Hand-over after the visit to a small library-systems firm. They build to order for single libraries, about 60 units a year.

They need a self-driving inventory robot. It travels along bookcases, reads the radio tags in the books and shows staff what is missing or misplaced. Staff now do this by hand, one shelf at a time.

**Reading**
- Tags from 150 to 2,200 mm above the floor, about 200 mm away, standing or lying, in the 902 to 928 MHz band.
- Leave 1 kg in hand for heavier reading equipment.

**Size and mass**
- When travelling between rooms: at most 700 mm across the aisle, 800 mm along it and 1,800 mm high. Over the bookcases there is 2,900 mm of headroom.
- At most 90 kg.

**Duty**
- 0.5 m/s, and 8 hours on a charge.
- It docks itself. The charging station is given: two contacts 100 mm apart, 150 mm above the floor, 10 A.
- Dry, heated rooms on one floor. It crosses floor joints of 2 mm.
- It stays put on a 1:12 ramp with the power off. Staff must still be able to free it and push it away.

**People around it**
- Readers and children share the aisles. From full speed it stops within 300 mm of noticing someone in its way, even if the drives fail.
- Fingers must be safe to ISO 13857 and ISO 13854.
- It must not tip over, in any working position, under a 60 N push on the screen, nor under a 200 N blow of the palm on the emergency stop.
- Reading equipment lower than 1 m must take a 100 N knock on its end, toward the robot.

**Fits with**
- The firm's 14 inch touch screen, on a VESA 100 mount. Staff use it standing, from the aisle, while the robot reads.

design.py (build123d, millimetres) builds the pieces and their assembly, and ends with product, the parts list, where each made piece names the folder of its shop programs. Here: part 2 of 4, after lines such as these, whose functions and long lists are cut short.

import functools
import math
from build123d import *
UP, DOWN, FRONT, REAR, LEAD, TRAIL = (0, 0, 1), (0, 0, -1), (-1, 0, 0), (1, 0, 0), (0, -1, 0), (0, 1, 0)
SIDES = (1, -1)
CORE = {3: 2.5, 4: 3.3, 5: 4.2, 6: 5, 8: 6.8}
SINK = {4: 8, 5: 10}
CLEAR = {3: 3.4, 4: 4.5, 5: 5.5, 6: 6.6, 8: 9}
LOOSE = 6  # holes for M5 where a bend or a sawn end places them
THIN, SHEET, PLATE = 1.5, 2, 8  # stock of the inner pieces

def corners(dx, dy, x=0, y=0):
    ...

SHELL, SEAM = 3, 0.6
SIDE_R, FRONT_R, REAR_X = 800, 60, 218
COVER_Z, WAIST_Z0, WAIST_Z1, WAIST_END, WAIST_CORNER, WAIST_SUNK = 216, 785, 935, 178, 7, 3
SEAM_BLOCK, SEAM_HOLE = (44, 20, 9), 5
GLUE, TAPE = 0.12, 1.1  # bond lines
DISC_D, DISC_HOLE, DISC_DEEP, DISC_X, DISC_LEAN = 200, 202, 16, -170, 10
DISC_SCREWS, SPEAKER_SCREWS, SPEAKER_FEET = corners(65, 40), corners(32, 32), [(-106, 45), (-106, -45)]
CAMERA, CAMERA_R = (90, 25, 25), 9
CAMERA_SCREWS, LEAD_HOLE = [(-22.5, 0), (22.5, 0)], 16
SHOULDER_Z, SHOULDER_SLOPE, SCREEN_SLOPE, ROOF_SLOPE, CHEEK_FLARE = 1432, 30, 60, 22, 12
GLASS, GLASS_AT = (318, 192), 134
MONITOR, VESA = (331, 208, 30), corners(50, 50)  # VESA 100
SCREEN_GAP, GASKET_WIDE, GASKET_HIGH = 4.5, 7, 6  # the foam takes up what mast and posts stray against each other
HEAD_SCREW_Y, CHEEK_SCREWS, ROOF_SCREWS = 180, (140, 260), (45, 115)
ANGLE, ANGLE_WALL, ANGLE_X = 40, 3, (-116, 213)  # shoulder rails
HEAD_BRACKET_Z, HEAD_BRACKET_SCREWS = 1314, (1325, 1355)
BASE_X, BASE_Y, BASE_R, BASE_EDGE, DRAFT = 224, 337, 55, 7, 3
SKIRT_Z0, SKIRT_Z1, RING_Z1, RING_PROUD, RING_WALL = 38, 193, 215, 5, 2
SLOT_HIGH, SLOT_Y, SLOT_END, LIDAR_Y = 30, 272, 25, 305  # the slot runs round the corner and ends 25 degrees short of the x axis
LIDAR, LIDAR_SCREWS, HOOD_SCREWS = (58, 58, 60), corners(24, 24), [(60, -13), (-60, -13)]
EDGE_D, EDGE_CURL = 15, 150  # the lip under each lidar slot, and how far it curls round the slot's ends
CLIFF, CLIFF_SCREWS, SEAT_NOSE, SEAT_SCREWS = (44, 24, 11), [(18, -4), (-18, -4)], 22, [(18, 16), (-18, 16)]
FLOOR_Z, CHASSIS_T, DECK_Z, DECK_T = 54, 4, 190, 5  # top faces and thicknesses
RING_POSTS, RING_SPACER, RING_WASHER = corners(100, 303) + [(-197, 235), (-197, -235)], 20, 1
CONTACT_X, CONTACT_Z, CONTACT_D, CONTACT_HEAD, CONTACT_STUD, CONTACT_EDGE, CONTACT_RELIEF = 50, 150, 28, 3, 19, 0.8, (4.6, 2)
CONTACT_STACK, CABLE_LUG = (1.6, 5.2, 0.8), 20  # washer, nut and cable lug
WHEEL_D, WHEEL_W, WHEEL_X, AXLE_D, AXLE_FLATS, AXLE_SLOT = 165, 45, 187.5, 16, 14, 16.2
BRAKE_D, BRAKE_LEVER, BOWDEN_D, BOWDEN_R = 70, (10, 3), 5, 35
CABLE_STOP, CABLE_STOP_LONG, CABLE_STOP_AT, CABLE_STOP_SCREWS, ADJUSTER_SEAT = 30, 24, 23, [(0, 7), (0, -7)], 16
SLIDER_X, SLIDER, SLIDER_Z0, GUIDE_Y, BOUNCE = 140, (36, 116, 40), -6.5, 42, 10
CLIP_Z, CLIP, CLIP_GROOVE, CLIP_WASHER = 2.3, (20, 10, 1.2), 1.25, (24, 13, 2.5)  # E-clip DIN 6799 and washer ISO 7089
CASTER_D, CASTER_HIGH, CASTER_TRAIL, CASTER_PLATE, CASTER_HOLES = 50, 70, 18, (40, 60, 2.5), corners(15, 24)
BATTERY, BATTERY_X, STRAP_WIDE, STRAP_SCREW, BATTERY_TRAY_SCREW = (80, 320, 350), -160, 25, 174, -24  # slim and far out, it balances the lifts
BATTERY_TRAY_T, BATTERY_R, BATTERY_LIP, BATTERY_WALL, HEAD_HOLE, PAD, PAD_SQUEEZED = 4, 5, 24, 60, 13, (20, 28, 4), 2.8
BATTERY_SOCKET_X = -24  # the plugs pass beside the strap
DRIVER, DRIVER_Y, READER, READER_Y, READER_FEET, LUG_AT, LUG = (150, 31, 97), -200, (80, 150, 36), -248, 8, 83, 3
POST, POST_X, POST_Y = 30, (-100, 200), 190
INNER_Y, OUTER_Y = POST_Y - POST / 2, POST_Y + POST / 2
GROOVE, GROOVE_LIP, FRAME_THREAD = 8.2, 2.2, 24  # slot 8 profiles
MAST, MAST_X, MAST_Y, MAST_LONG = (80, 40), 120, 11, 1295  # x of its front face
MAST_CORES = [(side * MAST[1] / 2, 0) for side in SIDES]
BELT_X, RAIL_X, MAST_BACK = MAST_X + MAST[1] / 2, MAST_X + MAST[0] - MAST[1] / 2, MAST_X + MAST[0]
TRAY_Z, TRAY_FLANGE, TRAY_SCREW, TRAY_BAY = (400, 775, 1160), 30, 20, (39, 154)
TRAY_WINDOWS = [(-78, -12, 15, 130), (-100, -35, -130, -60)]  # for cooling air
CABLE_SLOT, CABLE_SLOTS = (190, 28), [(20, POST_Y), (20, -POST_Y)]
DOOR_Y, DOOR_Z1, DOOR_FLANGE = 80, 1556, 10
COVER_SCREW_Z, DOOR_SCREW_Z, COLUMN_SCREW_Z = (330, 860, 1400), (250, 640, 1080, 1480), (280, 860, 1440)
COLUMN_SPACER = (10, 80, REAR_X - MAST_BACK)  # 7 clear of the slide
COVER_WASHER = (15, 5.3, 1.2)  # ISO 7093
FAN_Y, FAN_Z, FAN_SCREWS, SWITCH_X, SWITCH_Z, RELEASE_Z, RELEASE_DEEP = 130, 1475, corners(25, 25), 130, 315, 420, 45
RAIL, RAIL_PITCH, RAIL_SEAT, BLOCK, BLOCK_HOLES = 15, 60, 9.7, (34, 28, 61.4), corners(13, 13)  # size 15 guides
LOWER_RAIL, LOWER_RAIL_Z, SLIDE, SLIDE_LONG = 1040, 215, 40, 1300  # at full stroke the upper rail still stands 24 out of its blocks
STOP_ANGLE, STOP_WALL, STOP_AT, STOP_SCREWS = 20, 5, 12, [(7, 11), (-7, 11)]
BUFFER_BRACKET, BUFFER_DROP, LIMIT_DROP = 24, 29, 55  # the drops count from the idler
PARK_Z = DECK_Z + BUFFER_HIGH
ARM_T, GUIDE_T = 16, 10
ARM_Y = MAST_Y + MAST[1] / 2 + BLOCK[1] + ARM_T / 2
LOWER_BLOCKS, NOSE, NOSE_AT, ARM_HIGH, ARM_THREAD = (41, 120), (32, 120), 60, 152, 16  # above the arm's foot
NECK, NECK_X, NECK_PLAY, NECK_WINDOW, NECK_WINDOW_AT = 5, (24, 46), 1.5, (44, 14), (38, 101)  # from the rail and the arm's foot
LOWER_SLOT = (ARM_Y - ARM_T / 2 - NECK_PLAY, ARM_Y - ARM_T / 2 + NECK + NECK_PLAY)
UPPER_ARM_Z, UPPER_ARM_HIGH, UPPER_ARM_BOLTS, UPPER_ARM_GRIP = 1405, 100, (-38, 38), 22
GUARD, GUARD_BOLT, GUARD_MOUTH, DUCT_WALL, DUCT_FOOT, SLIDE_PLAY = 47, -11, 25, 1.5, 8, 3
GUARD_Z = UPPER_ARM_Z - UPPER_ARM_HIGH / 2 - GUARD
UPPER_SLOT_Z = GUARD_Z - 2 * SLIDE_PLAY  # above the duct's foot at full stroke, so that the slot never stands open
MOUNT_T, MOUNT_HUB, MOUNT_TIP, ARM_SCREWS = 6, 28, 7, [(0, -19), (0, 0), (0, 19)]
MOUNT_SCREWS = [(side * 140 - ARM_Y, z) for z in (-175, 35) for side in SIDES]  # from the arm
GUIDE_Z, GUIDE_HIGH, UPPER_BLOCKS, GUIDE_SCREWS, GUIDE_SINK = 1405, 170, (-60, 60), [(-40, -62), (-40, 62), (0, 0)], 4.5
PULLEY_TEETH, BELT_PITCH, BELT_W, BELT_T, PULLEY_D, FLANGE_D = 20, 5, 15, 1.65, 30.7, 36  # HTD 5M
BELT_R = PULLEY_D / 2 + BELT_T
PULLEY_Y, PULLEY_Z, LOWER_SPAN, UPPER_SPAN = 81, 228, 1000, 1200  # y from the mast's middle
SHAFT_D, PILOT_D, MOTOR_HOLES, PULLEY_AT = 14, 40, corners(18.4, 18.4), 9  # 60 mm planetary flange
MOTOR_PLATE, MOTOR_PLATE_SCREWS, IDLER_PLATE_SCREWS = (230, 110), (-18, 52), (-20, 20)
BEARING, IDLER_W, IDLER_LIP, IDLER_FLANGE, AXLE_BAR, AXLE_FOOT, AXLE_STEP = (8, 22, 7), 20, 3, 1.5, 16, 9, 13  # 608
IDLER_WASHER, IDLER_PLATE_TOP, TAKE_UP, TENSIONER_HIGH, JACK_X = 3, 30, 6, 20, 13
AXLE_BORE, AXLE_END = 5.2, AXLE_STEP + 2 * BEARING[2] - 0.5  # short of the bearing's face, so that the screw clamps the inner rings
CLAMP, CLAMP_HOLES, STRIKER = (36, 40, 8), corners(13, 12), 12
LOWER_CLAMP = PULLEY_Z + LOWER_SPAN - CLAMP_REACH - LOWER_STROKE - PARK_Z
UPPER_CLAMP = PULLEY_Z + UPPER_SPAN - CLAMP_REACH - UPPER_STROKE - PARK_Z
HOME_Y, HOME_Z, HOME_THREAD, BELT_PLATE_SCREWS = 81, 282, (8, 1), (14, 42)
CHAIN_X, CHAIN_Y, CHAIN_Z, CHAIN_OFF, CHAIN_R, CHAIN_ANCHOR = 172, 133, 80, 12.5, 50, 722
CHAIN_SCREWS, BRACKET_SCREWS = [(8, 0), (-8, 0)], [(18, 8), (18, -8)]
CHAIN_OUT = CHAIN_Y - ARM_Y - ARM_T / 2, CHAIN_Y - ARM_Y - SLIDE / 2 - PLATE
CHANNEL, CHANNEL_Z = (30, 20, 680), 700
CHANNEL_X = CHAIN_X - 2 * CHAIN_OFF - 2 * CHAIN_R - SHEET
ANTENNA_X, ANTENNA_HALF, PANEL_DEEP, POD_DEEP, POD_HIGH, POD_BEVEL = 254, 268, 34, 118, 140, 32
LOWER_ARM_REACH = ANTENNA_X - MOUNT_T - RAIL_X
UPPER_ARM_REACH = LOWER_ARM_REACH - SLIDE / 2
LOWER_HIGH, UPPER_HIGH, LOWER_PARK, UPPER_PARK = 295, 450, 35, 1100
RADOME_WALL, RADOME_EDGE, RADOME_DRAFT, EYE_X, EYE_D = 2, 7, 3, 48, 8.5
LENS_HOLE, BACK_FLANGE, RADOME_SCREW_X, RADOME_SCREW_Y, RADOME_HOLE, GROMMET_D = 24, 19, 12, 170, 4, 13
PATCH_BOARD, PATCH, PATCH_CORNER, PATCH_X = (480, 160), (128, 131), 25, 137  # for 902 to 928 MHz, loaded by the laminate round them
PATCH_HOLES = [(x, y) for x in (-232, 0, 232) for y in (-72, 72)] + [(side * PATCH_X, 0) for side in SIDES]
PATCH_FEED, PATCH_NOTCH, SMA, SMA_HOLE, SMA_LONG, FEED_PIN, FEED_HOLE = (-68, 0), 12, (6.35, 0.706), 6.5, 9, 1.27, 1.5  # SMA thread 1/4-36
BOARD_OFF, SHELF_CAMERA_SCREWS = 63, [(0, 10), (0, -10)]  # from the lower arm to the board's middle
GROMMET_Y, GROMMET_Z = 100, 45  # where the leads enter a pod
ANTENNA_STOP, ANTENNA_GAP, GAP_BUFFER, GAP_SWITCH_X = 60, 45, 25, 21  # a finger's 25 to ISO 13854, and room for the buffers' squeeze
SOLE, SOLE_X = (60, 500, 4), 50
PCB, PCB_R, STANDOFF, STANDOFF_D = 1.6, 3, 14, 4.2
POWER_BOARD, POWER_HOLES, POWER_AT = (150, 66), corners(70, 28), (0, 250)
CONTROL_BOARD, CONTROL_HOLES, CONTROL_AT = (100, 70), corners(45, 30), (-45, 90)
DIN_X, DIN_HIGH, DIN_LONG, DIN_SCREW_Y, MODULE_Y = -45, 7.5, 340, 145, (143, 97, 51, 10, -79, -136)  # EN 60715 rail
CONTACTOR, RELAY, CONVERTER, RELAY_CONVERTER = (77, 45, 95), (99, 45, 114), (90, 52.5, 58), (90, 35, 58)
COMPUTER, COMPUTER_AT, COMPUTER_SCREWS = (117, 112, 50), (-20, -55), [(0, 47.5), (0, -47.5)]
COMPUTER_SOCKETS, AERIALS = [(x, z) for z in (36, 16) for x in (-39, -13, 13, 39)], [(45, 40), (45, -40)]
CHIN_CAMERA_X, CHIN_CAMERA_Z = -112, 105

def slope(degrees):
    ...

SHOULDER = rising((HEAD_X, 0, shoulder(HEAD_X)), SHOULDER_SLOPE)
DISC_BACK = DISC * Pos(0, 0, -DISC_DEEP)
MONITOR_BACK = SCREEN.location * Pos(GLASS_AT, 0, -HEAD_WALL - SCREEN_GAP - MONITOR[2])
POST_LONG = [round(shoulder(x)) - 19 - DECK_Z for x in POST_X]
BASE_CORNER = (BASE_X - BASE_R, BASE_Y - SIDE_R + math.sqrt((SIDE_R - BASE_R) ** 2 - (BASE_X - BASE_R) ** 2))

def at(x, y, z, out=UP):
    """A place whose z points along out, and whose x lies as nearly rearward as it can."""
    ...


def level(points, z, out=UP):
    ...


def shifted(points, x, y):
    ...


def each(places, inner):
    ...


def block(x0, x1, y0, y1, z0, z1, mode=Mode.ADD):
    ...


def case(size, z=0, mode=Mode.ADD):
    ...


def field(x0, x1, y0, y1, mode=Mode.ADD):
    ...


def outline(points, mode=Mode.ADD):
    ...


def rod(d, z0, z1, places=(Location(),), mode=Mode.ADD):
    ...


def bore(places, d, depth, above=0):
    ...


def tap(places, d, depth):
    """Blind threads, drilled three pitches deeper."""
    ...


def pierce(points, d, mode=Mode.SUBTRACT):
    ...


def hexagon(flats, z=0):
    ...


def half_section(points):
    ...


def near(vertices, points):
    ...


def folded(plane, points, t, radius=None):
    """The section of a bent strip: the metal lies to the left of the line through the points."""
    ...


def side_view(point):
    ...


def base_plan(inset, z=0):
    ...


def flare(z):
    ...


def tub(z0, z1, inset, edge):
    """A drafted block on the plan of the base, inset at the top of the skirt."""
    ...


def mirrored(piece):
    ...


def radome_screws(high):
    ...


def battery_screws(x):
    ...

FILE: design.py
def make_battery_tray():
    """The pack is lifted out over its low front lip."""
    t, end = BATTERY_TRAY_T, STRAP_SCREW + 12
    x = BATTERY[0] / 2 + 1 + t
    with BuildPart() as p:
        extrude(folded(Plane.XZ, [(-x, BATTERY_LIP), (-x, 0), (x, 0), (x, BATTERY_WALL)], t, BATTERY_R), BATTERY[1] / 2, both=True)
        with BuildSketch() as s:
            field(BATTERY_TRAY_SCREW - 9, STRAP_WIDE / 2 + 3, -end, end)
            fillet(s.vertices(), 5)
        extrude(amount=t)
        bore(level(battery_screws(0) + battery_screws(BATTERY_TRAY_SCREW), t), CLEAR[5], t)
        bore([at(-SLIDER_X - BATTERY_X, side * GUIDE_Y, t) for side in SIDES], HEAD_HOLE, t)
    return p.part


# ---- Frame, all
def profile(long_side, side):
    """An extrusion of square cells, each with a core hole, and a T-groove in every free face."""
    h, cells = side / 2, [(x, 0) for x in ((0,) if long_side == side else (-side / 2, side / 2))]
    wide = 8.2 if side == POST else 10.2
    hollow = [(wide, h - GROOVE_LIP), (wide, wide + 1.5), (4.5, 6)]
    groove = [(GROOVE / 2, h + 1), (GROOVE / 2, h - GROOVE_LIP), *hollow]
    with BuildSketch() as s:
        RectangleRounded(long_side, side, 2)
        for x, _ in cells:
            for turn in (0, 90, 180, 270):
                inward = x * math.sin(math.radians(turn)) > 1
                half = [(h - GROOVE_LIP, h + 1), (h - GROOVE_LIP, wide + 2.2), (wide + 0.7, wide + 2.2), (4.5, 6)] if inward else groove
                with Locations(Pos(x, 0) * Rot(0, 0, turn)):
                    outline(half + [(-u, v) for u, v in half[::-1]], Mode.SUBTRACT)
        void = h - wide - 3.4
        with Locations(*corners(long_side / 2 - 1.8 - void / 2, h - 1.8 - void / 2)):
            RectangleRounded(void, void, 0.8, mode=Mode.SUBTRACT)
        pierce(cells, CORE[8])
    return s.sketch


def upright(size, long, tapped=()):
    with BuildPart() as p:
        extrude(profile(*size), long)
        if tapped:
            bore(level(tapped, 0, DOWN), 8, FRAME_THREAD)
    return p.part


def make_front_post():
    return upright((POST, POST), POST_LONG[0], [(0, 0)])


def make_rear_post():
    return upright((POST, POST), POST_LONG[1], [(0, 0)])


def make_mast():
    return upright(MAST, MAST_LONG, MAST_CORES)


def make_slide():
    return upright((SLIDE, SLIDE), SLIDE_LONG)


def tray_screws():
    return [at(x, side * (INNER_Y - SHEET), -TRAY_SCREW, (0, -side, 0)) for side in SIDES for x in POST_X] + [at(MAST_X - SHEET, MAST_Y, -TRAY_SCREW, FRONT)]


def channel_screws():
    return [at(CHANNEL_X + SHEET, side * CHAIN_Y, -TRAY_SCREW, REAR) for side in SIDES]


def make_tray():
    front, z = POST_X[0] - POST / 2 - 3, -TRAY_FLANGE
    with BuildPart() as p:
        extrude(folded(Plane.YZ.offset(front + 8), [(INNER_Y, z), (INNER_Y, 0), (-INNER_Y, 0), (-INNER_Y, z)], SHEET), POST_X[1] + 5 - front)
        block(TRAY_BAY[0], 300, -TRAY_BAY[1], TRAY_BAY[1], z, 0, Mode.SUBTRACT)  # the lifts run here
        extrude(folded(Plane.XZ, [(front + 10, 0), (front, 0), (front, -14)], SHEET), INNER_Y - 10, both=True)
        extrude(folded(Plane.XZ.offset(-MAST_Y), [(MAST_X, z), (MAST_X, 0), (TRAY_BAY[0] - 5, 0)], SHEET), MAST[1] / 2, both=True)  # stays the mast
        for side in SIDES:  # hold the chain guides
            extrude(folded(Plane.XZ.offset(side * CHAIN_Y), [(CHANNEL_X, z), (CHANNEL_X, 0), (TRAY_BAY[0] - 5, 0)], SHEET), CHANNEL[0] / 2, both=True)
        with BuildSketch() as s:
            for window in TRAY_WINDOWS:
                field(*window)
            fillet(s.vertices(), 10)
        extrude(amount=-SHEET, mode=Mode.SUBTRACT)
        bore(tray_screws(), LOOSE, SHEET)
        bore(level(shifted(CONTROL_HOLES, *CONTROL_AT), 0), STANDOFF_D, SHEET)
        bore(level([(DIN_X, side * DIN_SCREW_Y) for side in SIDES] + shifted(COMPUTER_SCREWS, *COMPUTER_AT), 0), CLEAR[4], SHEET)
        bore(level(shifted(BRACKET_SCREWS, CHIN_CAMERA_X, 0) + SPEAKER_FEET, 0), CLEAR[4], SHEET)
        bore(channel_screws(), LOOSE, 2 * SHEET)
        bore([at(x, side * INNER_Y, -TRAY_SCREW, (0, side, 0)) for side in SIDES for x in range(-70, 111, 45)], 6, SHEET)  # for cable ties
    return p.part


def shoulder_screws(side):
    return [at(x, side * (OUTER_Y + ANGLE_WALL), DECK_Z + long - 15, (0, side, 0)) for x, long in zip(POST_X, POST_LONG)]


def cheek_screws(side):
    return level([(x, side * HEAD_SCREW_Y) for x in CHEEK_SCREWS], -SHELL - ANGLE_WALL, DOWN)


def shoulder_rail(side):
    """An angle under the top deck, with plumb ends. It lies along x of the shoulder plane."""
    local = SHOULDER.location.inverse()
    y = OUTER_Y + ANGLE_WALL
    with BuildPart() as p:
        with BuildSketch(Plane.YZ):
            field(side * (y - ANGLE), side * y, -SHELL - ANGLE_WALL, -SHELL)
            field(side * OUTER_Y, side * y, -SHELL - ANGLE, -SHELL)
        extrude(amount=500, both=True)
        for x, keep in zip(ANGLE_X, (Keep.TOP, Keep.BOTTOM)):
            split(bisect_by=Plane(local * at(x, 0, 0, REAR)), keep=keep)
        bore(each([local], shoulder_screws(side)), LOOSE, ANGLE_WALL)
        bore(cheek_screws(side), CLEAR[4], ANGLE_WALL)
    return p.part


def make_trailing_shoulder_rail():
    return shoulder_rail(1)


def make_leading_shoulder_rail():
    return shoulder_rail(-1)


def head_bracket_screws():
    return [at(MAST_X - DECK_T, MAST_Y, z, FRONT) for z in HEAD_BRACKET_SCREWS]


def make_head_bracket():
    heel, tip = (side_view((MONITOR_BACK * Pos(x, 0)).position) for x in (-80, 62))
    with BuildPart() as p:
        extrude(folded(Plane.XZ, [(MAST_X, HEAD_BRACKET_Z), (MAST_X, heel[1]), (MAST_X - 60, heel[1])], DECK_T, 1.5 * DECK_T), 35, both=True)
        low = (heel[0] - DECK_T / slope(SCREEN_SLOPE), heel[1] - DECK_T)
        extrude(folded(Plane.XZ, [tip, low, (MAST_X - 50, low[1])], DECK_T, 1.5 * DECK_T), 35, both=True)
        with BuildSketch(Plane(MONITOR_BACK)):
            RectangleRounded(124, 124, 8)
            pierce(VESA, CLEAR[4])
        extrude(amount=-DECK_T)
        bore(head_bracket_screws(), CLEAR[5], DECK_T)
    return p.part


def make_column_spacer():
    """It backs the cover across its width."""
    with BuildPart() as p:
        case(COLUMN_SPACER)
        bore([at(0, MAST_Y, COLUMN_SPACER[2])], CLEAR[5], COLUMN_SPACER[2])
    return p.part


def make_column_cover():
    """It shuts in the upper belt and the slide's foot, and is notched only where the upper arm runs."""
    x, y = REAR_X + THIN, SEAM - DOOR_Y
    with BuildPart() as p:
        edge = [(x - DOOR_FLANGE, y), (x, y), (x, LOWER_SLOT[0]), (x - DOOR_FLANGE, LOWER_SLOT[0])]
        extrude(folded(Plane.XY.offset(COVER_Z), edge, THIN), DOOR_Z1 - COVER_Z)
        block(MAST_BACK, x, y, ARM_T / 2 - ARM_Y + SLIDE_PLAY, UPPER_SLOT_Z, DOOR_Z1, Mode.SUBTRACT)
        bore([at(x, MAST_Y, z, REAR) for z in COLUMN_SCREW_Z], LOOSE, THIN)
    return p.part


def fan_place(side):
    return at(REAR_X, side * FAN_Y, FAN_Z, REAR)


def door(side, y):
    x = REAR_X + THIN
    with BuildPart() as p:
        edge = [(x - DOOR_FLANGE, side * y), (x, side * y), (x, side * OUTER_Y)][::side]
        extrude(folded(Plane.XY.offset(COVER_Z), edge, THIN), DOOR_Z1 - COVER_Z)
        with BuildSketch(Plane.YZ.offset(REAR_X)):
            pierce([(side * POST_Y, z) for z in DOOR_SCREW_Z], LOOSE, Mode.ADD)
            pierce([(side * POST_Y, z) for z in COVER_SCREW_Z], COVER_WASHER[0] + 3, Mode.ADD)  # the side cover stays on when the door comes off
            pierce(shifted(FAN_SCREWS, side * FAN_Y, FAN_Z), CLEAR[4], Mode.ADD)
            for z in (FAN_Z, COVER_Z + 180):  # air leaves at the top, and enters low
                with Locations((side * FAN_Y, z)), GridLocations(0, 7, 1, 6):
                    SlotOverall(54, 4)
        extrude(amount=THIN, mode=Mode.SUBTRACT)
    return p.part


def make_trailing_door():
    return door(1, LOWER_SLOT[1])


def make_leading_door():
    return door(-1, DOOR_Y)


def make_seam_block():
    """Bonded behind a side cover, it reaches across the seam for the front cover's screw."""
    long, wide, thick = SEAM_BLOCK
    with BuildPart() as p:
        with BuildSketch(Plane.XZ):
            field(-9, long - 9, -thick, 1)
            with Locations((0, SHELL - SIDE_R)):
                Circle(SIDE_R - SHELL, mode=Mode.INTERSECT)
        extrude(amount=wide / 2, both=True)
        fillet(p.edges().filter_by(Axis.Z), 3)
        bore([Location()], 5, thick, 1)
    return p.part


def make_charging_contact():
    with BuildPart() as p:
        rod(CONTACT_D, 0, CONTACT_HEAD)
        rod(6, -CONTACT_STUD, 0)
        rims = p.edges().filter_by(GeomType.CIRCLE).sort_by(Axis.Z)
        chamfer([rims[0], rims[-1]], CONTACT_EDGE)
        bore([Location()], 6, CONTACT_RELIEF[1])
        rod(CONTACT_RELIEF[0], -CONTACT_RELIEF[1], 0)
    return p.part


# ---- Lifts, all
def motor_centres():
    return [(side * PULLEY_Y, 0) for side in SIDES]


def home_switches():
    return [(side * HOME_Y - MAST_Y, HOME_Z - PULLEY_Z) for side in SIDES]


def motor_plate_holes():
    return [hole for centre in motor_centres() for hole in shifted(MOTOR_HOLES, *centre)] + [(0, y) for y in MOTOR_PLATE_SCREWS]


def make_motor_plate():
    with BuildPart() as p:
        with BuildSketch():
            with Locations((0, DECK_Z - PULLEY_Z + MOTOR_PLATE[1] / 2)):
                RectangleRounded(*MOTOR_PLATE, 8)
            pierce(motor_centres(), PILOT_D)
            pierce(motor_plate_holes(), CLEAR[5])
            pierce(home_switches(), HOME_THREAD[0])
        extrude(amount=PLATE)
        chamfer([e for e in p.edges().filter_by(GeomType.CIRCLE).group_by(Axis.Z)[0] if e.radius > 15], 0.5)
    return p.part


def jack_place(y):
    return at(JACK_X, y, PLATE / 2, TRAIL)


def make_idler_plate():
    """The jack screw draws it up the mast's groove, to 100 N in each run of the belt."""
    half, top, low = MAST[1] / 2, IDLER_PLATE_TOP, -LIMIT_DROP - 10
    with BuildPart() as p:
        with BuildSketch() as s:
            outline([(-half, -top), (40, -top), (PULLEY_Y - 15, low), (PULLEY_Y + 15, low), (PULLEY_Y + 15, 15), (half, top), (-half, top)])
            fillet(s.vertices(), 5)
            pierce([(0, y) for y in IDLER_PLATE_SCREWS], CLEAR[5])
            pierce([(PULLEY_Y, 0)], 5)
            pierce(shifted(STOP_SCREWS, PULLEY_Y, -BUFFER_DROP), CLEAR[4])
            pierce([(PULLEY_Y, -LIMIT_DROP)], HOME_THREAD[0])
        extrude(amount=PLATE)
        tap([jack_place(top)], 4, ARM_THREAD)
    return p.part


def on_stop(x=0):
    return at(x, 0, STOP_AT, LEAD)


def stop_angle(long):
    """A length of angle. It is screwed by its face at z = 0, and its buffer points along -y."""
    with BuildPart() as p:
        with BuildSketch(Plane.YZ):
            field(0, STOP_ANGLE, 0, STOP_WALL)
            field(0, STOP_WALL, 0, STOP_ANGLE)
        extrude(amount=long / 2, both=True)
        bore(level(STOP_SCREWS, 0, DOWN), 4, STOP_WALL)
        bore([on_stop()], 6, STOP_WALL)
    return p.part


def make_buffer_bracket():
    """Under the idler, between the two runs of the belt."""
    return stop_angle(BUFFER_BRACKET)


def make_antenna_stop():
    with BuildPart() as p:
        add(stop_angle(ANTENNA_STOP))
        bore([on_stop(GAP_SWITCH_X)], HOME_THREAD[0], STOP_WALL)
    return p.part


def make_striker():
    """It backs the belt clamp, and meets the top buffer square on."""
    with BuildPart() as p:
        case((*CLAMP[:2], STRIKER))
        bore(level(CLAMP_HOLES, STRIKER), CLEAR[4], STRIKER)
    return p.part


def make_tensioner():
    with BuildPart() as p:
        with BuildSketch():
            RectangleRounded(MAST[1], TENSIONER_HIGH, 2)
            pierce([(0, 0)], CLEAR[5])
        extrude(amount=PLATE)
        bore([jack_place(TENSIONER_HIGH / 2)], CLEAR[4], TENSIONER_HIGH)
    return p.part


def make_idler_axle():
    with BuildPart() as p:
        rod(AXLE_BAR, 0, AXLE_FOOT)
        rod(BEARING[0] + 3, AXLE_FOOT, AXLE_STEP)
        rod(BEARING[0], AXLE_STEP, AXLE_END)
        chamfer(p.edges().sort_by(Axis.Z)[-1], 0.5)
        rod(AXLE_BORE, 0, AXLE_END, mode=Mode.SUBTRACT)
    return p.part


def nose_holes():
    return [at(LOWER_ARM_REACH, NOSE_AT + y, ARM_T / 2, REAR) for _, y in ARM_SCREWS]


def bracket_holes():
    return shifted(BRACKET_SCREWS, CHAIN_X - RAIL_X, CHAIN_Z)


def block_screws(blocks):
    return [hole for y in blocks for hole in shifted(BLOCK_HOLES, 0, y)]


def clamp_holes(y):
    return shifted(CLAMP_HOLES, BELT_X - RAIL_X, y)


def neck_window():
    """The leads pass the slot inside it."""
    with BuildSketch() as s, Locations(NECK_WINDOW_AT):
        SlotOverall(*NECK_WINDOW)
    return s.sketch


def make_lower_carriage():
    """x runs rearward from the rail, y upward. The nose's thin neck reaches through the slot in the back, and parks a finger's room above its foot."""
    half, tab, nose = 18, BELT_X - RAIL_X - CLAMP[0] / 2, LOWER_ARM_REACH
    low, high = LOWER_CLAMP - CLAMP[1] / 2, LOWER_CLAMP + CLAMP[1] / 2
    with BuildPart() as p:
        with BuildSketch() as s:
            outline([(-half, 0), (half, 0), (half, NOSE[0]), (nose, NOSE[0]), (nose, NOSE[1]), (half, NOSE[1]), (half, ARM_HIGH), (-half, ARM_HIGH),
                     (-half, high), (tab, high), (tab, low), (-half, low)])
            fillet(near(s.vertices(), [(half, NOSE[0]), (half, NOSE[1]), (-half, high), (-half, low)]), 7)
            pierce(block_screws(LOWER_BLOCKS), CLEAR[4])
            pierce(clamp_holes(LOWER_CLAMP) + bracket_holes(), 4)
            add(neck_window(), mode=Mode.SUBTRACT)
        extrude(amount=ARM_T)
        block(*NECK_X, 0, ARM_HIGH, 0, ARM_T - NECK, Mode.SUBTRACT)
        tap(nose_holes(), 5, ARM_THREAD)
    return p.part

def make_guide_plate():
    """It is swung on its middle screw until a 2 mm gauge fits between the parked belt plate and the motor plate; the outer screws then lock it."""
    with BuildPart() as p:
        with BuildSketch() as s:
            field(BELT_X - RAIL_X - 16, 19, -GUIDE_HIGH / 2, GUIDE_HIGH / 2)
            fillet(s.vertices(), 5)
            pierce(GUIDE_SCREWS[:2], CLEAR[6])  # roomy for M5, to set the slide upright
            pierce(GUIDE_SCREWS[2:], CLEAR[5])
        extrude(amount=GUIDE_T)
        with Locations(*level(block_screws(UPPER_BLOCKS), 0, DOWN)):
            CounterBoreHole(CLEAR[4] / 2, SINK[4] / 2, GUIDE_SINK)
    return p.part


def make_belt_plate():
    tab, low, high = BELT_X - RAIL_X - CLAMP[0] / 2, UPPER_CLAMP - CLAMP[1] / 2, CHAIN_Z + 16
    with BuildPart() as p:
        with BuildSketch() as s:
            outline([(-18, 4), (18, 4), (18, high), (tab, high), (tab, low), (-18, low)])
            fillet(s.vertices(), 4)
            pierce([(0, y) for y in BELT_PLATE_SCREWS], CLEAR[5])
            pierce(clamp_holes(UPPER_CLAMP), CLEAR[4])
            pierce(bracket_holes(), 4)
        extrude(amount=PLATE)
    return p.part


def make_upper_arm():
    """It stands on the slide's rear face, and reaches along z to the antenna."""
    with BuildPart() as p:
        case((ARM_T, UPPER_ARM_HIGH, UPPER_ARM_REACH))
        with Locations(*level([(0, y) for y in UPPER_ARM_BOLTS], UPPER_ARM_REACH)):
            CounterBoreHole(CLEAR[5] / 2, SINK[5] / 2, UPPER_ARM_REACH - UPPER_ARM_GRIP)
        tap(level(ARM_SCREWS, UPPER_ARM_REACH), 5, ARM_THREAD)
    return p.part


def make_arm_guard():
    """A ramp under the upper arm, which pushes a finger off the slot's edges before the arm gets there. The leads leave through its foot."""
    passage = ARM_T / 2 - DUCT_WALL
    with BuildPart() as p:
        with BuildSketch(Plane.YZ):
            outline([(0, 0), (0, GUARD), (-GUARD, ARM_T), (-GUARD, 0)])
        extrude(amount=ARM_T / 2, both=True)
        block(-passage, passage, -GUARD, GUARD_MOUTH - GUARD, DUCT_WALL, GUARD, Mode.SUBTRACT)
        with Locations((0, GUARD_BOLT, GUARD)):
            CounterBoreHole(CLEAR[5] / 2, SINK[5] / 2, GUARD - UPPER_ARM_GRIP)
    return p.part


def make_slide_cap():
    """It has the section of slide, rail and duct, and stands in the top deck's opening when the lift is parked. Its tail reaches down to the arm."""
    foot = Pos(RAIL_X, -ARM_Y, PARK_Z + SLIDE_LONG)
    top, tail = (z - foot.position.Z for z in (UPPER_PARK + UPPER_HIGH, UPPER_ARM_Z + UPPER_ARM_HIGH / 2 + SEAM))
    with BuildPart() as p:
        with BuildSketch():
            RectangleRounded(SLIDE, SLIDE, 2)
            field(-RAIL / 2, RAIL / 2, 0, SLIDE / 2 + RAIL)
        extrude(amount=top)
        block(SLIDE / 2, SLIDE / 2 + ARM_T, -ARM_T / 2, ARM_T / 2, tail, top)
        split(bisect_by=Plane(foot.inverse() * SHOULDER.offset(SLIDE_PLAY).location), keep=Keep.BOTTOM)
        rod(CORE[8] - 0.3, -10, 0)
    return p.part


def chain_bracket(out):
    with BuildPart() as p:
        extrude(folded(Plane.XZ, [(0, out + 10), (0, 0), (26, 0)], SHEET), 15, both=True)
        bore(level(BRACKET_SCREWS, SHEET), CLEAR[4], SHEET)
        bore(each([at(0, 0, out, FRONT)], level(CHAIN_SCREWS, 0)), CLEAR[4], SHEET)
    return p.part


def make_long_chain_bracket():
    return chain_bracket(CHAIN_OUT[0])


def make_chain_bracket():
    return chain_bracket(CHAIN_OUT[1])


def chain_guide_holes():
    heights = [CHAIN_ANCHOR + x for x, _ in CHAIN_SCREWS] + [z - TRAY_SCREW for z in TRAY_Z[1:]]
    return [at(0, 0, z - CHANNEL_Z, LEAD) for z in heights]


def make_chain_guide():
    """A channel, in which the standing run of a drag chain lies."""
    wide, deep, long = CHANNEL
    with BuildPart() as p:
        with BuildSketch():
            field(-wide / 2, wide / 2, 0, deep)
            field(SHEET - wide / 2, wide / 2 - SHEET, SHEET, deep, Mode.SUBTRACT)
        extrude(amount=long)
        bore(chain_guide_holes(), CLEAR[4], SHEET)
    return p.part


def make_camera_bracket():
    with BuildPart() as p:
        extrude(folded(Plane.XZ, [(0, CHIN_CAMERA_Z + 15), (0, 0), (26, 0)], SHEET), 30, both=True)
        bore(level(BRACKET_SCREWS, SHEET), CLEAR[4], SHEET)
        bore(each([at(0, 0, CHIN_CAMERA_Z, FRONT)], level(CAMERA_SCREWS, 0)), CLEAR[3], SHEET)
        bore([at(0, 0, CHIN_CAMERA_Z, FRONT)], LEAD_HOLE, SHEET)
    return p.part


def make_speaker_bracket():
    top = side_view((DISC_BACK * Pos(0, 55)).position)
    heel = (top[0] + (TRAY_Z[1] - top[1]) * slope(DISC_LEAN), TRAY_Z[1])
    with BuildPart() as p:
        extrude(folded(Plane.XZ, [top, heel, (SPEAKER_FEET[0][0] + 8, TRAY_Z[1])], SHEET), 75, both=True)
        with BuildSketch(Plane(DISC_BACK)):
            RectangleRounded(80, 80, 6)
            pierce(DISC_SCREWS, CLEAR[3], Mode.ADD)
        extrude(amount=-SHEET, mode=Mode.SUBTRACT)
        bore(level(SPEAKER_FEET, TRAY_Z[1] + SHEET), CLEAR[5], SHEET)
    return p.part


def mount_places():
    """Where the lower carriage and the upper arm hold their antenna's back."""
    return at(0, ARM_Y, PARK_Z + NOSE_AT - LOWER_PARK, REAR), at(0, -ARM_Y, UPPER_ARM_Z - UPPER_PARK, REAR)


def patch_place():
    """Each board sits as low as the shelf camera lets it. In the lower antenna its notch lies over the arm's screws."""
    return at(STANDOFF, 0, mount_places()[0].position.Z - BOARD_OFF, REAR)


def feed_place():
    return patch_place() * Pos(*PATCH_FEED, -STANDOFF)


def grommet_places():
    return [at(0, side * GROMMET_Y, GROMMET_Z, REAR) for side in SIDES]


def antenna_stop_places():
    """Their buffers meet while the radomes are still apart."""
    inset = GAP_BUFFER - ANTENNA_GAP / 2
    return at(0, 0, LOWER_HIGH - inset, FRONT), at(0, 0, inset, FRONT) * Rot(0, 0, 180)


def mount_screws(mount):
    side = math.copysign(1, mount.position.Y)
    return each([mount], [at(side * x, y, SHEET) for x, y in MOUNT_SCREWS])


def make_antenna_mount():
    """Four tapering legs lead a push on the antenna's corners into the arm. The upper one is turned over."""
    with BuildPart() as p:
        with BuildSketch():
            Circle(MOUNT_HUB)
            for foot in map(Vector, MOUNT_SCREWS):
                a, b = (foot.normalized().rotate(Axis.Z, side * math.degrees(math.acos((MOUNT_HUB - MOUNT_TIP) / foot.length))) for side in SIDES)
                outline([(v.X, v.Y) for v in (a * MOUNT_HUB, foot + a * MOUNT_TIP, foot + b * MOUNT_TIP, b * MOUNT_HUB)])
            pierce(MOUNT_SCREWS, 2 * MOUNT_TIP, Mode.ADD)
            pierce(ARM_SCREWS, CLEAR[5])
            pierce(MOUNT_SCREWS, 4)
        extrude(amount=MOUNT_T / 2, both=True)
    return p.part


def antenna_back(high, k):
    """The patches' ground plane, bare round the jack and the standoffs. Its flanges follow the radome's draft."""
    rise, wall = BACK_FLANGE * slope(RADOME_DRAFT), RADOME_WALL + 0.02
    half, mount = ANTENNA_HALF - RADOME_WALL - 0.7, mount_places()[k]
    with BuildPart() as p:
        edge = [(BACK_FLANGE, high - wall - rise), (0, high - wall), (0, wall), (BACK_FLANGE, wall + rise)]
        extrude(folded(Plane.XZ, edge, SHEET), half - 5, both=True)
        block(0, SHEET, -half, half, wall + 6, high - wall - 6)
        bore(each([patch_place()], level(PATCH_HOLES, 0)), STANDOFF_D, STANDOFF)
        bore([feed_place()], SMA_HOLE, 0, SHEET)
        bore(each([at(0, 0, POD_HIGH / 2, FRONT)], level(SHELF_CAMERA_SCREWS, 0)), CLEAR[3], SHEET)
        bore(each([mount], level(ARM_SCREWS, SHEET)), CLEAR[5], SHEET)
        bore(mount_screws(mount) + each([antenna_stop_places()[k]], level(STOP_SCREWS, 0)), CLEAR[4], SHEET)
        bore([grommet_places()[k]], GROMMET_D, 0, SHEET)
        bore(radome_screws(high), STANDOFF_D, 6)
    return p.part


def make_lower_antenna_back():
    return antenna_back(LOWER_HIGH, 0)


def make_upper_antenna_back():
    return antenna_back(UPPER_HIGH, 1)


def bare_board(size, holes):
    with BuildPart() as p:
        with BuildSketch():
            RectangleRounded(*size, PCB_R)
            pierce(holes, 3.2)
        extrude(amount=PCB)
    return p.part


def patch_notch_end():
    return ARM_Y, BOARD_OFF + ARM_SCREWS[0][1]


def make_antenna_board():
    with BuildPart() as p:
        add(bare_board(PATCH_BOARD, PATCH_HOLES))
        with BuildSketch():
            SlotCenterPoint((ARM_Y, PATCH_BOARD[1] / 2), patch_notch_end(), PATCH_NOTCH)
            pierce([PATCH_FEED], FEED_HOLE, Mode.ADD)
        extrude(amount=PCB, mode=Mode.SUBTRACT)
    return p.part


def make_distribution_board():
    return bare_board(POWER_BOARD, POWER_HOLES)


def make_control_board():
    return bare_board(CONTROL_BOARD, CONTROL_HOLES)


# ---- Bought units
def ring(outer, inner, long):
    with BuildPart() as p:
        rod(outer, 0, long)
        rod(inner, 0, long, mode=Mode.SUBTRACT)
    return p.part


def sockets(places, size=(12, 8)):
    """Keyed sockets, sunk in a unit's face."""
    with Locations(*places):
        case((*size, 4), -4, Mode.SUBTRACT)
        block(-1.5, 1.5, 0, size[1] / 2 + 1.2, -4, 0, Mode.SUBTRACT)


def lever_eye():
    return at(0, SLIDER_Z0 + SLIDER[2] + CABLE_STOP_AT, SLIDER_X + SLIDER[0] / 2 + 1 - WHEEL_X, DOWN)


def make_hub_motor_stator():
    """Along z from the wheel's middle; the axle points inboard, to -z."""
    root, end = SLIDER_X + SLIDER[0] / 2 - WHEEL_X, SLIDER_X - SLIDER[0] / 2 - 2 - WHEEL_X
    with BuildPart() as p:
        rod(AXLE_D, end, root)
        chamfer(p.edges().sort_by(Axis.Z)[0], 0.8)
        block(-20, 20, -AXLE_FLATS / 2, AXLE_FLATS / 2, end, root, Mode.INTERSECT)
        rod(24, root, 17)
        rod(104, -13, 13)
        rod(BRAKE_D, root + 1, -WHEEL_W / 2 - 1)
        eye = lever_eye().position
        block(-BRAKE_LEVER[0] / 2, BRAKE_LEVER[0] / 2, 0, eye.Y + 6, eye.Z, eye.Z + BRAKE_LEVER[1])  # the brake's release lever, hinged on its rim and drawn inboard
        bore([at(0, 0, end, DOWN)], 8, 3)
    return p.part


def make_hub_motor_rotor():
    w = WHEEL_W / 2
    with BuildPart() as p:
        revolve(half_section([(0, w), (30, w), (58, w - 3), (65, w - 3), (65, 3 - w), (58, 3 - w), (24, -w), (12.05, -w), (12.05, -13.1), (20, -13.1), (20, -15),
                              (52.6, -15), (52.6, 15), (20, 15), (20, 13.1), (12.05, 13.1), (12.05, 18), (0, 18)]), Axis.Z)
    return p.part


def make_hub_motor_tyre():
    with BuildPart() as p:
        rod(WHEEL_D, -WHEEL_W / 2, WHEEL_W / 2)
        fillet(p.edges().filter_by(GeomType.CIRCLE), 10)
        rod(130, -WHEEL_W, WHEEL_W, mode=Mode.SUBTRACT)
        for z in (-7, 5):
            add(Pos(0, 0, z) * ring(WHEEL_D + 2, WHEEL_D - 4, 2), mode=Mode.SUBTRACT)
    return p.part


def make_caster_plate():
    with BuildPart() as p:
        with BuildSketch():
            RectangleRounded(*CASTER_PLATE[:2], 5)
            pierce(CASTER_HOLES, CLEAR[4])
        extrude(amount=-CASTER_PLATE[2])
        rod(34, -7, -CASTER_PLATE[2])
        rod(10, -10.2, -7)
        rod(20, -13, -10.2)
    return p.part


def make_caster_fork():
    axle = CASTER_D / 2 - CASTER_HIGH
    with BuildPart() as p:
        rod(38, -10.1, -7.1)
        for y in (-11.1, 9.1):
            with BuildSketch(Plane.YZ.offset(y)):
                outline([(-14, -10), (14, -10), (CASTER_TRAIL + 8, axle), (CASTER_TRAIL + 4, axle - 7), (CASTER_TRAIL - 6, axle - 7)])
            extrude(amount=2)
        rod(8, -11.6, 11.6, [at(0, CASTER_TRAIL, axle, REAR)])
        bore([Location()], 10.1, 11)
    return p.part


def make_caster_wheel():
    with BuildPart() as p:
        rod(CASTER_D, -9, 9)
        fillet(p.edges().filter_by(GeomType.CIRCLE), 4)
        rod(8.1, -11, 11, mode=Mode.SUBTRACT)
    return p.part


def lip_path():
    """Half the lip under a lidar slot: along the end, round the corner, and up round the slot's end."""
    middle, r = FLOOR_Z + SLOT_HIGH / 2, (SLOT_HIGH + FLOOR_Z - SKIRT_Z0) / 2
    bow = math.degrees(math.acos(BASE_CORNER[0] / (SIDE_R - BASE_R)))

    def on_corner(degrees, z):
        return Vector(*BASE_CORNER, z) + Vector(BASE_R + flare(z), 0).rotate(Axis.Z, degrees)

    spokes = [Vector(0, -r).rotate(Axis.Z, -a) for a in range(0, EDGE_CURL + 1, 30)]
    with BuildLine():
        end = TangentArc((0, BASE_Y + flare(middle - r), middle - r), on_corner(bow, middle - r), tangent=REAR)
        corner = TangentArc(end @ 1, on_corner(SLOT_END, middle - r), tangent=end % 1)
        points = [on_corner(SLOT_END + math.degrees(v.X / (BASE_R + flare(middle))), middle + v.Y) for v in spokes]
        curl = Spline(*points, tangents=(corner % 1, points[-1] - points[-2]))
    return end, corner, curl


def make_safety_edge():
    """A half-round switching strip, the lip under a lidar slot. It is bent only flatwise, round the skirt's corners."""
    end, corner, _ = lip_path()
    with BuildPart() as p:
        with BuildSketch(Plane(end @ 0, x_dir=LEAD, z_dir=REAR)):
            Circle(EDGE_D / 2)
        sweep(path=[end, corner])
        add(tub(SKIRT_Z0 - 5, SKIRT_Z1, -GLUE, BASE_EDGE), mode=Mode.SUBTRACT)
        mirror(about=Plane.YZ)
    return p.part


@functools.cache
def make_right_lip_end():
    """It caps the safety edge, and carries its lip up round the end of the slot."""
    curl = lip_path()[-1].edge()
    path = curl.trim(SEAM / curl.length, 1)
    with BuildPart() as p:
        with BuildSketch(Plane(path @ 0, x_dir=Vector(DOWN).cross(path % 0), z_dir=path % 0)):
            Circle(EDGE_D / 2)
        sweep(path=path)
        fillet(p.faces().filter_by(GeomType.PLANE).sort_by(Axis.Z)[-1].edges(), EDGE_D / 3)
        add(tub(SKIRT_Z0 - 5, SKIRT_Z1, -GLUE, BASE_EDGE), mode=Mode.SUBTRACT)
    return p.part


def make_left_lip_end():
    return mirrored(make_right_lip_end())


def cliff_sockets():
    return [at(side * 7, -CLIFF[1] / 2, CLIFF[2] / 2, LEAD) for side in SIDES]


def make_cliff_sensor():
    """It looks along y."""
    with BuildPart() as p:
        case(CLIFF)
        fillet(p.edges().filter_by(Axis.Z), 3)
        bore(level(CLIFF_SCREWS, CLIFF[2]), CLEAR[3], CLIFF[2])
        bore([at(side * 5, CLIFF[1] / 2, CLIFF[2] / 2, TRAIL) for side in SIDES], 6, 1)
        sockets(cliff_sockets(), (8, 5))
    return p.part


def make_cable_adjuster():
    with BuildPart() as p:
        rod(6, -10, ADJUSTER_SEAT - 4)
        extrude(hexagon(8, ADJUSTER_SEAT - 4), 10)
        rod(2, -10, ADJUSTER_SEAT, mode=Mode.SUBTRACT)
        bore([at(0, 0, ADJUSTER_SEAT)], BOWDEN_D + 0.2, 0, 6)
    return p.part


def release_outlets():
    """For the two release cables and the contact's lead."""
    return level([(5, -2.5), (-5, -2.5), (0, 5)], -RELEASE_DEEP, DOWN)


def make_brake_release():
    """A T-handle: pulled and turned a quarter, it holds both wheel brakes open."""
    with BuildPart() as p:
        rod(12, -28, 28, [at(0, 0, 24, REAR)])
        fillet(p.edges().filter_by(GeomType.CIRCLE), 4)
        rod(8, 3, 24)
        rod(30, 0, 3)
        rod(22, -16, 0)
        rod(20, -RELEASE_DEEP, -16)
    return p.part


def battery_sockets():
    return [at(BATTERY_SOCKET_X, BATTERY[1] / 2, z, TRAIL) for z in (130, 90, 70)] + [at(BATTERY_SOCKET_X, -BATTERY[1] / 2, 70, LEAD)]


def make_battery():
    with BuildPart() as p:
        case(BATTERY)
        fillet(p.edges(), BATTERY_R)
        sockets(battery_sockets(), (16, 9))
    return p.part


def make_battery_pad():
    with BuildPart() as p:
        case(PAD)
    return p.part


def driver_sockets():
    return [at(side * DRIVER[0] / 2, 0, WHEEL_D / 2 - FLOOR_Z, (side, 0, 0)) for side in SIDES] + [at(DRIVER[0] / 2, 0, 75, REAR), *level([(-30, 4), (37, 4)], DRIVER[2])]


def make_wheel_driver():
    with BuildPart() as p:
        case(DRIVER)
        case((2 * LUG_AT + 14, DRIVER[1], LUG))
        with GridLocations(10, 0, 13, 1):
            block(-2.5, 2.5, -DRIVER[1] / 2, 5 - DRIVER[1] / 2, LUG, DRIVER[2], Mode.SUBTRACT)
        bore(level([(side * LUG_AT, 0) for side in SIDES], LUG), CLEAR[4] + 0.5, LUG)
        sockets(driver_sockets())
    return p.part


def reader_sockets():
    return [at(25, y, READER[2]) for y in (-42, 45, -20, -59)]


def make_rfid_reader():
    with BuildPart() as p:
        case(READER)
        fillet(p.edges().filter_by(Axis.Z), 5)
        case((40, 2 * LUG_AT + 14, LUG))
        case((READER[0], READER[1] - 30, READER_FEET), mode=Mode.SUBTRACT)
        with Locations((-10, 0)), GridLocations(8, 0, 7, 1):
            case((4, READER[1], 4), READER[2] - 4, Mode.SUBTRACT)
        bore(level([(0, side * LUG_AT) for side in SIDES], LUG), CLEAR[4] + 0.5, LUG)
        sockets(reader_sockets())
    return p.part


def lidar_sockets():
    return [at(side * 10, -LIDAR[1] / 2, LIDAR[2] - 10, LEAD) for side in SIDES]


def make_lidar():
    """It hangs with its optics down; z = 0 is the shoulder that it is screwed by."""
    with BuildPart() as p:
        case(LIDAR)
        fillet(p.edges().filter_by(Axis.Z), 5)
        rod(49, -25, 0)
        fillet(p.edges().sort_by(Axis.Z)[0], 3)
        bore(level(LIDAR_SCREWS, 0, DOWN), 3, 6)
        sockets(lidar_sockets())
    return p.part


def make_light_strip():
    with BuildPart() as p:
        with BuildSketch():
            add(base_plan(BASE_EDGE + 2))
            add(base_plan(BASE_EDGE + 8), mode=Mode.SUBTRACT)
            field(BASE_CORNER[0] - 10, 300, -400, 400, Mode.SUBTRACT)
        extrude(amount=12)
    return p.part


def make_ring_spacer():
    with BuildPart() as p:
        extrude(hexagon(8), RING_SPACER)
        rod(4, -8, 0)
        bore([at(0, 0, RING_SPACER)], 4, 10)
    return p.part


def rail_section(play=0):
    h = RAIL / 2 + play
    half = [(h, -play), (h, 5), (h - 2, 7 + play), (h - 2, 9 - play), (h, 11 - play), (h, RAIL - 1 + play), (h - 1, RAIL + play)]
    with BuildSketch() as s:
        outline(half + [(-x, y) for x, y in half[::-1]])
    return s.sketch


def rail_holes(long):
    return [at(0, RAIL_SEAT, z, TRAIL) for z in range(long // 2 % RAIL_PITCH, long, RAIL_PITCH)]


def rail(long):
    with BuildPart() as p:
        extrude(rail_section(), long)
        bore(rail_holes(long), 7.5, 0, RAIL)
        bore(rail_holes(long), CLEAR[4], RAIL)
    return p.part


def block_holes():
    return each([at(0, BLOCK[1], 0, TRAIL)], level(BLOCK_HOLES, 0))


def make_rail_block():
    wide, high, long = BLOCK
    with BuildPart() as p:
        block(-wide / 2, wide / 2, 4.3, high, -20, 20)
        block(0.5 - wide / 2, wide / 2 - 0.5, 4.3, high - 4, -long / 2, long / 2)  # end caps and wipers
        extrude(rail_section(0.04), long, both=True, mode=Mode.SUBTRACT)
        bore(block_holes(), 4, 5)
    return p.part


def motor_sockets():
    return [at(x, 28.5, z, TRAIL) for z in (-175, -160) for x in (-17, 0, 17)]


def make_lift_motor():
    """Gearbox, stepper, brake, and encoder with driver, along -z from the flange."""
    with BuildPart() as p:
        for size, z0, z1 in ((60, -14, 0), (57, -116, -52), (57, -184, -152)):
            case((size, size, z1 - z0), z0)
        chamfer(p.edges().filter_by(Axis.Z), 4)
        rod(56, -152, -14)
        rod(PILOT_D - 0.04, 0, 3)
        bore([Location()], SHAFT_D + 0.1, 22, 3)
        rod(30.2, -22.1, -15.9, mode=Mode.SUBTRACT)
        bore(level(MOTOR_HOLES, 0), 5, 10)
        sockets(motor_sockets())
    return p.part


def make_lift_motor_shaft():
    with BuildPart() as p:
        rod(30, -22, -16)
        rod(SHAFT_D, -16, 38)
        chamfer(p.edges().sort_by(Axis.Z)[-1], 0.5)
        block(-2.5, 2.5, 0, 9, 12, 36)  # key DIN 6885 5 x 5
    return p.part


def toothed_rim(start):
    with BuildPart() as p:
        with BuildSketch(Plane.XY.offset(start)):
            Circle(PULLEY_D / 2)
            with PolarLocations(PULLEY_D / 2 - 0.6, PULLEY_TEETH, 9):
                Circle(1.55, mode=Mode.SUBTRACT)
        extrude(amount=IDLER_W)
        for z in (start, start + IDLER_W - IDLER_FLANGE):
            rod(FLANGE_D, z, z + IDLER_FLANGE)
    return p.part


def make_idler():
    with BuildPart() as p:
        add(toothed_rim(0))
        rod(BEARING[1], IDLER_LIP, IDLER_W, mode=Mode.SUBTRACT)
        rod(BEARING[1] - 3, 0, IDLER_LIP, mode=Mode.SUBTRACT)
    return p.part


def make_pulley():
    start = BELT_X - IDLER_W / 2 - (MAST_X - PLATE) - PULLEY_AT
    with BuildPart() as p:
        add(toothed_rim(start))
        rod(26, 0, start)
        rod(SHAFT_D + 0.02, 0, 40, mode=Mode.SUBTRACT)
        block(-2.51, 2.51, 0, 9.3, 0, 40, Mode.SUBTRACT)
        bore([at(13, 0, start / 2, REAR)], 4, 8)
    return p.part


def belt(span):
    with BuildPart() as p:
        with BuildSketch(), Locations((0, span / 2)):
            SlotCenterToCenter(span, 2 * BELT_R, 90)
            SlotCenterToCenter(span, PULLEY_D, 90, mode=Mode.SUBTRACT)
        extrude(amount=BELT_W / 2, both=True)
    return p.part


def make_belt_clamp():
    with BuildPart() as p:
        case(CLAMP)
        bore(level(CLAMP_HOLES, CLAMP[2]), CLEAR[4], CLAMP[2])
        bore([at(CLAMP[0] / 2, BELT_PITCH * k, 0.6, REAR) for k in range(-3, 4)], 3.1, CLAMP[0])
    return p.part


def buffer(d, high, stud):
    with BuildPart() as p:
        rod(d, 0, high)
        fillet(p.edges().sort_by(Axis.Z)[-1], 2)
        rod(6, -stud, 0)
    return p.part


def make_home_switch():
    with BuildPart() as p:
        rod(HOME_THREAD[0], -30, PLATE + 1)  # set 1 from the belt clamp
    return p.part


def make_chain_end():
    """The leads pass along x; it is screwed by its face at z = 0."""
    with BuildPart() as p:
        case((30, 20, CHAIN_OFF + 8))
        case((30, 15, 12), CHAIN_OFF - 6, Mode.SUBTRACT)
        bore(level(CHAIN_SCREWS, 0, DOWN), 4, CHAIN_OFF)
    return p.part


def make_lead_duct():
    with BuildPart() as p:
        with BuildSketch():
            Rectangle(ARM_T, ARM_T)
            Rectangle(ARM_T - 2 * DUCT_WALL, ARM_T - 2 * DUCT_WALL, mode=Mode.SUBTRACT)
        extrude(amount=GUARD_Z - PARK_Z - DUCT_FOOT)
    return p.part


def make_din_rail():
    with BuildPart() as p:
        half = [(17.5, DIN_HIGH - 1), (13.5, DIN_HIGH - 1), (13.5, 0)]
        extrude(folded(Plane.XZ, [(-x, z) for x, z in half] + half[::-1], 1, 0.5), DIN_LONG / 2, both=True)
        bore(level([(0, side * DIN_SCREW_Y) for side in SIDES], 1), 5, 1)
    return p.part


def module_sockets(size):
    across = (-14, 0, 14) if size[1] > 40 else (0,)
    along = range(-39, 40, 13) if size == RELAY else (-30, 30)
    return [at(x, y, size[2]) for x in along for y in across]


def din_module(size):
    with BuildPart() as p:
        case((*size[:2], size[2] - 3), 3)
        chamfer(p.edges().filter_by(Axis.Y).group_by(Axis.Z)[-1], 2)
        case((35.1, 100, 1.05), DIN_HIGH - 1.05, Mode.SUBTRACT)
        case((31, 100, DIN_HIGH), 0, Mode.SUBTRACT)
        sockets(module_sockets(size), (10, 8))
    return p.part


def computer_sockets():
    return [at(x, side * COMPUTER[1] / 2, z, (0, side, 0)) for side in SIDES[::-1] for x, z in COMPUTER_SOCKETS]


def computer(aerials=()):
    with BuildPart() as p:
        case(COMPUTER)
        fillet(p.edges().filter_by(Axis.Z), 8)
        with Locations((-8, 0)), GridLocations(8, 0, 11, 1):
            case((4, COMPUTER[1], 5), COMPUTER[2] - 5, Mode.SUBTRACT)
        sockets(computer_sockets())
        bore(level(COMPUTER_SCREWS, 0, DOWN), 4, 8)
        if aerials:
            rod(SMA[0], 0, 6, level(aerials, COMPUTER[2]))
    return p.part


def make_aerial():
    with BuildPart() as p:
        rod(10, 0, 80)
        fillet(p.edges().sort_by(Axis.Z)[-1], 3)
        rod(SMA[0], 0, 7, mode=Mode.SUBTRACT)
    return p.part


def make_antenna_jack():
    """Its flange bears on the inside of the antenna's back, and its pin reaches across the air gap through the board."""
    with BuildPart() as p:
        rod(SMA[0], -SMA_LONG, SHEET)
        extrude(hexagon(9, SHEET), 2)
        rod(FEED_PIN, SHEET, STANDOFF + PCB + 1)
        bore([at(0, 0, -SMA_LONG, DOWN)], 4.6, 4)
    return p.part


def make_jack_nut():
    with BuildPart() as p:
        extrude(hexagon(9), -2)
        bore([Location()], SMA[0], 2)
    return p.part


def make_switching_pad():
    with BuildPart() as p:
        case(SOLE)
        chamfer(p.edges().group_by(Axis.Z)[-1], 2)
    return p.part


def screen_sockets():
    return level([(0, -76), (-20, -76)], 0, DOWN)


def make_screen():
    with BuildPart() as p:
        case((MONITOR[1], MONITOR[0], 12), MONITOR[2] - 12)
        case((170, 240, MONITOR[2] - 12))
        bore(level(VESA, 0, DOWN), 4, 8)
        sockets(screen_sockets())
    return p.part


def make_screen_gasket():
    with BuildPart() as p:
        inside = GLASS[1] + 2, GLASS[0] + 1
        case((*(v + 2 * GASKET_WIDE for v in inside), GASKET_HIGH))
        case((*inside, GASKET_HIGH), mode=Mode.SUBTRACT)
    return p.part


def make_depth_camera():
    with BuildPart() as p:
        with BuildSketch():
            RectangleRounded(*CAMERA[:2], CAMERA_R)
        extrude(amount=CAMERA[2])
        bore(level([(x, 0) for x in (-32, -12, 18, 32)], CAMERA[2]), 8, 1)
        bore(level(CAMERA_SCREWS, 0, DOWN), 3, 5)
        sockets([at(0, 0, 0, DOWN)], (9, 5))
    return p.part


def shelf_camera_sockets():
    return [at(0, 15, 20, TRAIL), at(15, 0, 40, REAR), at(-15, 0, 40, FRONT)]


def make_shelf_camera():
    long = POD_DEEP - SHEET - RADOME_WALL - 1
    with BuildPart() as p:
        case((30, 30, 60))
        chamfer(p.edges().filter_by(Axis.Z), 2)
        rod(25, 60, 68)
        rod(30, 68, long)
        bore([at(0, 0, long)], 20, 2)
        bore(level(SHELF_CAMERA_SCREWS, 0, DOWN), 3, 6)
        sockets(shelf_camera_sockets(), (9, 6))
    return p.part


def make_range_sensor():
    with BuildPart() as p:
        case((24, 18, 12), -12)
        rod(EYE_D - 0.5, 0, RADOME_WALL)
        sockets([at(0, 0, -12, DOWN)], (8, 5))
    return p.part


def make_grommet():
    with BuildPart() as p:
        rod(GROMMET_D + 3, -1, SHEET + 1)
        add(ring(GROMMET_D + 4, GROMMET_D, SHEET), mode=Mode.SUBTRACT)
        rod(GROMMET_D - 2, -1, SHEET + 1, mode=Mode.SUBTRACT)
    return p.part


def make_edge_guard():
    long, wide = CABLE_SLOT
    with BuildPart() as p:
        for z, thick, lip in ((-DECK_T - 1, 1, 3), (-DECK_T, DECK_T, 0), (0, 1, 3)):
            with BuildSketch(Plane.XY.offset(z)):
                SlotOverall(long + lip, wide + lip)
                SlotOverall(long - 3, wide - 3, mode=Mode.SUBTRACT)
            extrude(amount=thick)
    return p.part


def make_cable_lug():
    with BuildPart() as p:
        with BuildSketch():
            Circle(6)
            field(-2.5, 2.5, -12, 0)
            Circle(3.2, mode=Mode.SUBTRACT)
        extrude(amount=CONTACT_STACK[2])
        rod(5.6, -10, 0, [lug_mouth()])
        bore([lug_mouth()], 4, 7)
    return p.part


def lug_mouth():
    return at(0, -CABLE_LUG, 2.7, LEAD)


def make_speaker():
    with BuildPart() as p:
        with BuildSketch():
            RectangleRounded(76, 76, 6)
            pierce(SPEAKER_SCREWS, CLEAR[3] + 0.2)
        extrude(amount=-3)
        revolve(half_section([(0, -3), (35, -3), (20, -17), (22, -17), (22, -30), (0, -30)]), Axis.Z)
        revolve(half_section([(0, 0), (33, 0), (10, -12), (0, -9)]), Axis.Z, mode=Mode.SUBTRACT)
    return p.part


def make_stop_button():
    with BuildPart() as p:
        rod(38, 15, 27)
        fillet(p.edges().sort_by(Axis.Z)[-1], 7)
        rod(18, 6, 15)
        rod(30, 0, 6)
        rod(22, -16, 0)
        rod(20, -36, -16)
    return p.part


def make_power_button():
    with BuildPart() as p:
        rod(32, 0, 3)
        chamfer(p.edges().sort_by(Axis.Z)[-1], 1.5)
        add(Pos(0, 0, 2) * ring(21, 19, 1), mode=Mode.SUBTRACT)
        rod(22, -16, 0)
        rod(20, -30, -16)
    return p.part


def switch_sockets():
    return level([(0, 9), (0, -9)], -36, DOWN)


def make_main_switch():
    with BuildPart() as p:
        case((36, 36, 36), -36)
        rod(22, 0, 10)
        rod(18, 10, 13)
        sockets(switch_sockets())
    return p.part


def make_panel_nut():
    with BuildPart() as p:
        extrude(hexagon(27), 4)
        rod(22, 0, 4, mode=Mode.SUBTRACT)
    return p.part


def make_fan():
    with BuildPart() as p:
        with BuildSketch():
            RectangleRounded(60, 60, 4)
            Circle(28.5, mode=Mode.SUBTRACT)
            Circle(13)
            with PolarLocations(20, 7):
                Rectangle(18, 5, rotation=12)
            pierce(FAN_SCREWS, 4)
        extrude(amount=-15)
    return p.part

def make_post_clip():
    with BuildPart() as p:
        add(ring(*CLIP))
        block(0, CLIP[0], -0.43 * CLIP[1], 0.43 * CLIP[1], 0, CLIP[2], Mode.SUBTRACT)
    return p.part


def slot_nut(d):
    """Its origin lies in the face of the profile, and the groove runs along y."""
    with BuildPart() as p:
        half = [(3.9, -0.6), (3.9, -GROOVE_LIP), (7.6, -GROOVE_LIP), (7.6, -5), (5.5, -7)]
        extrude(half_section(half + [(-x, z) for x, z in half[::-1]]), 8, both=True)
        bore([Location()], d, 8)
    return p.part
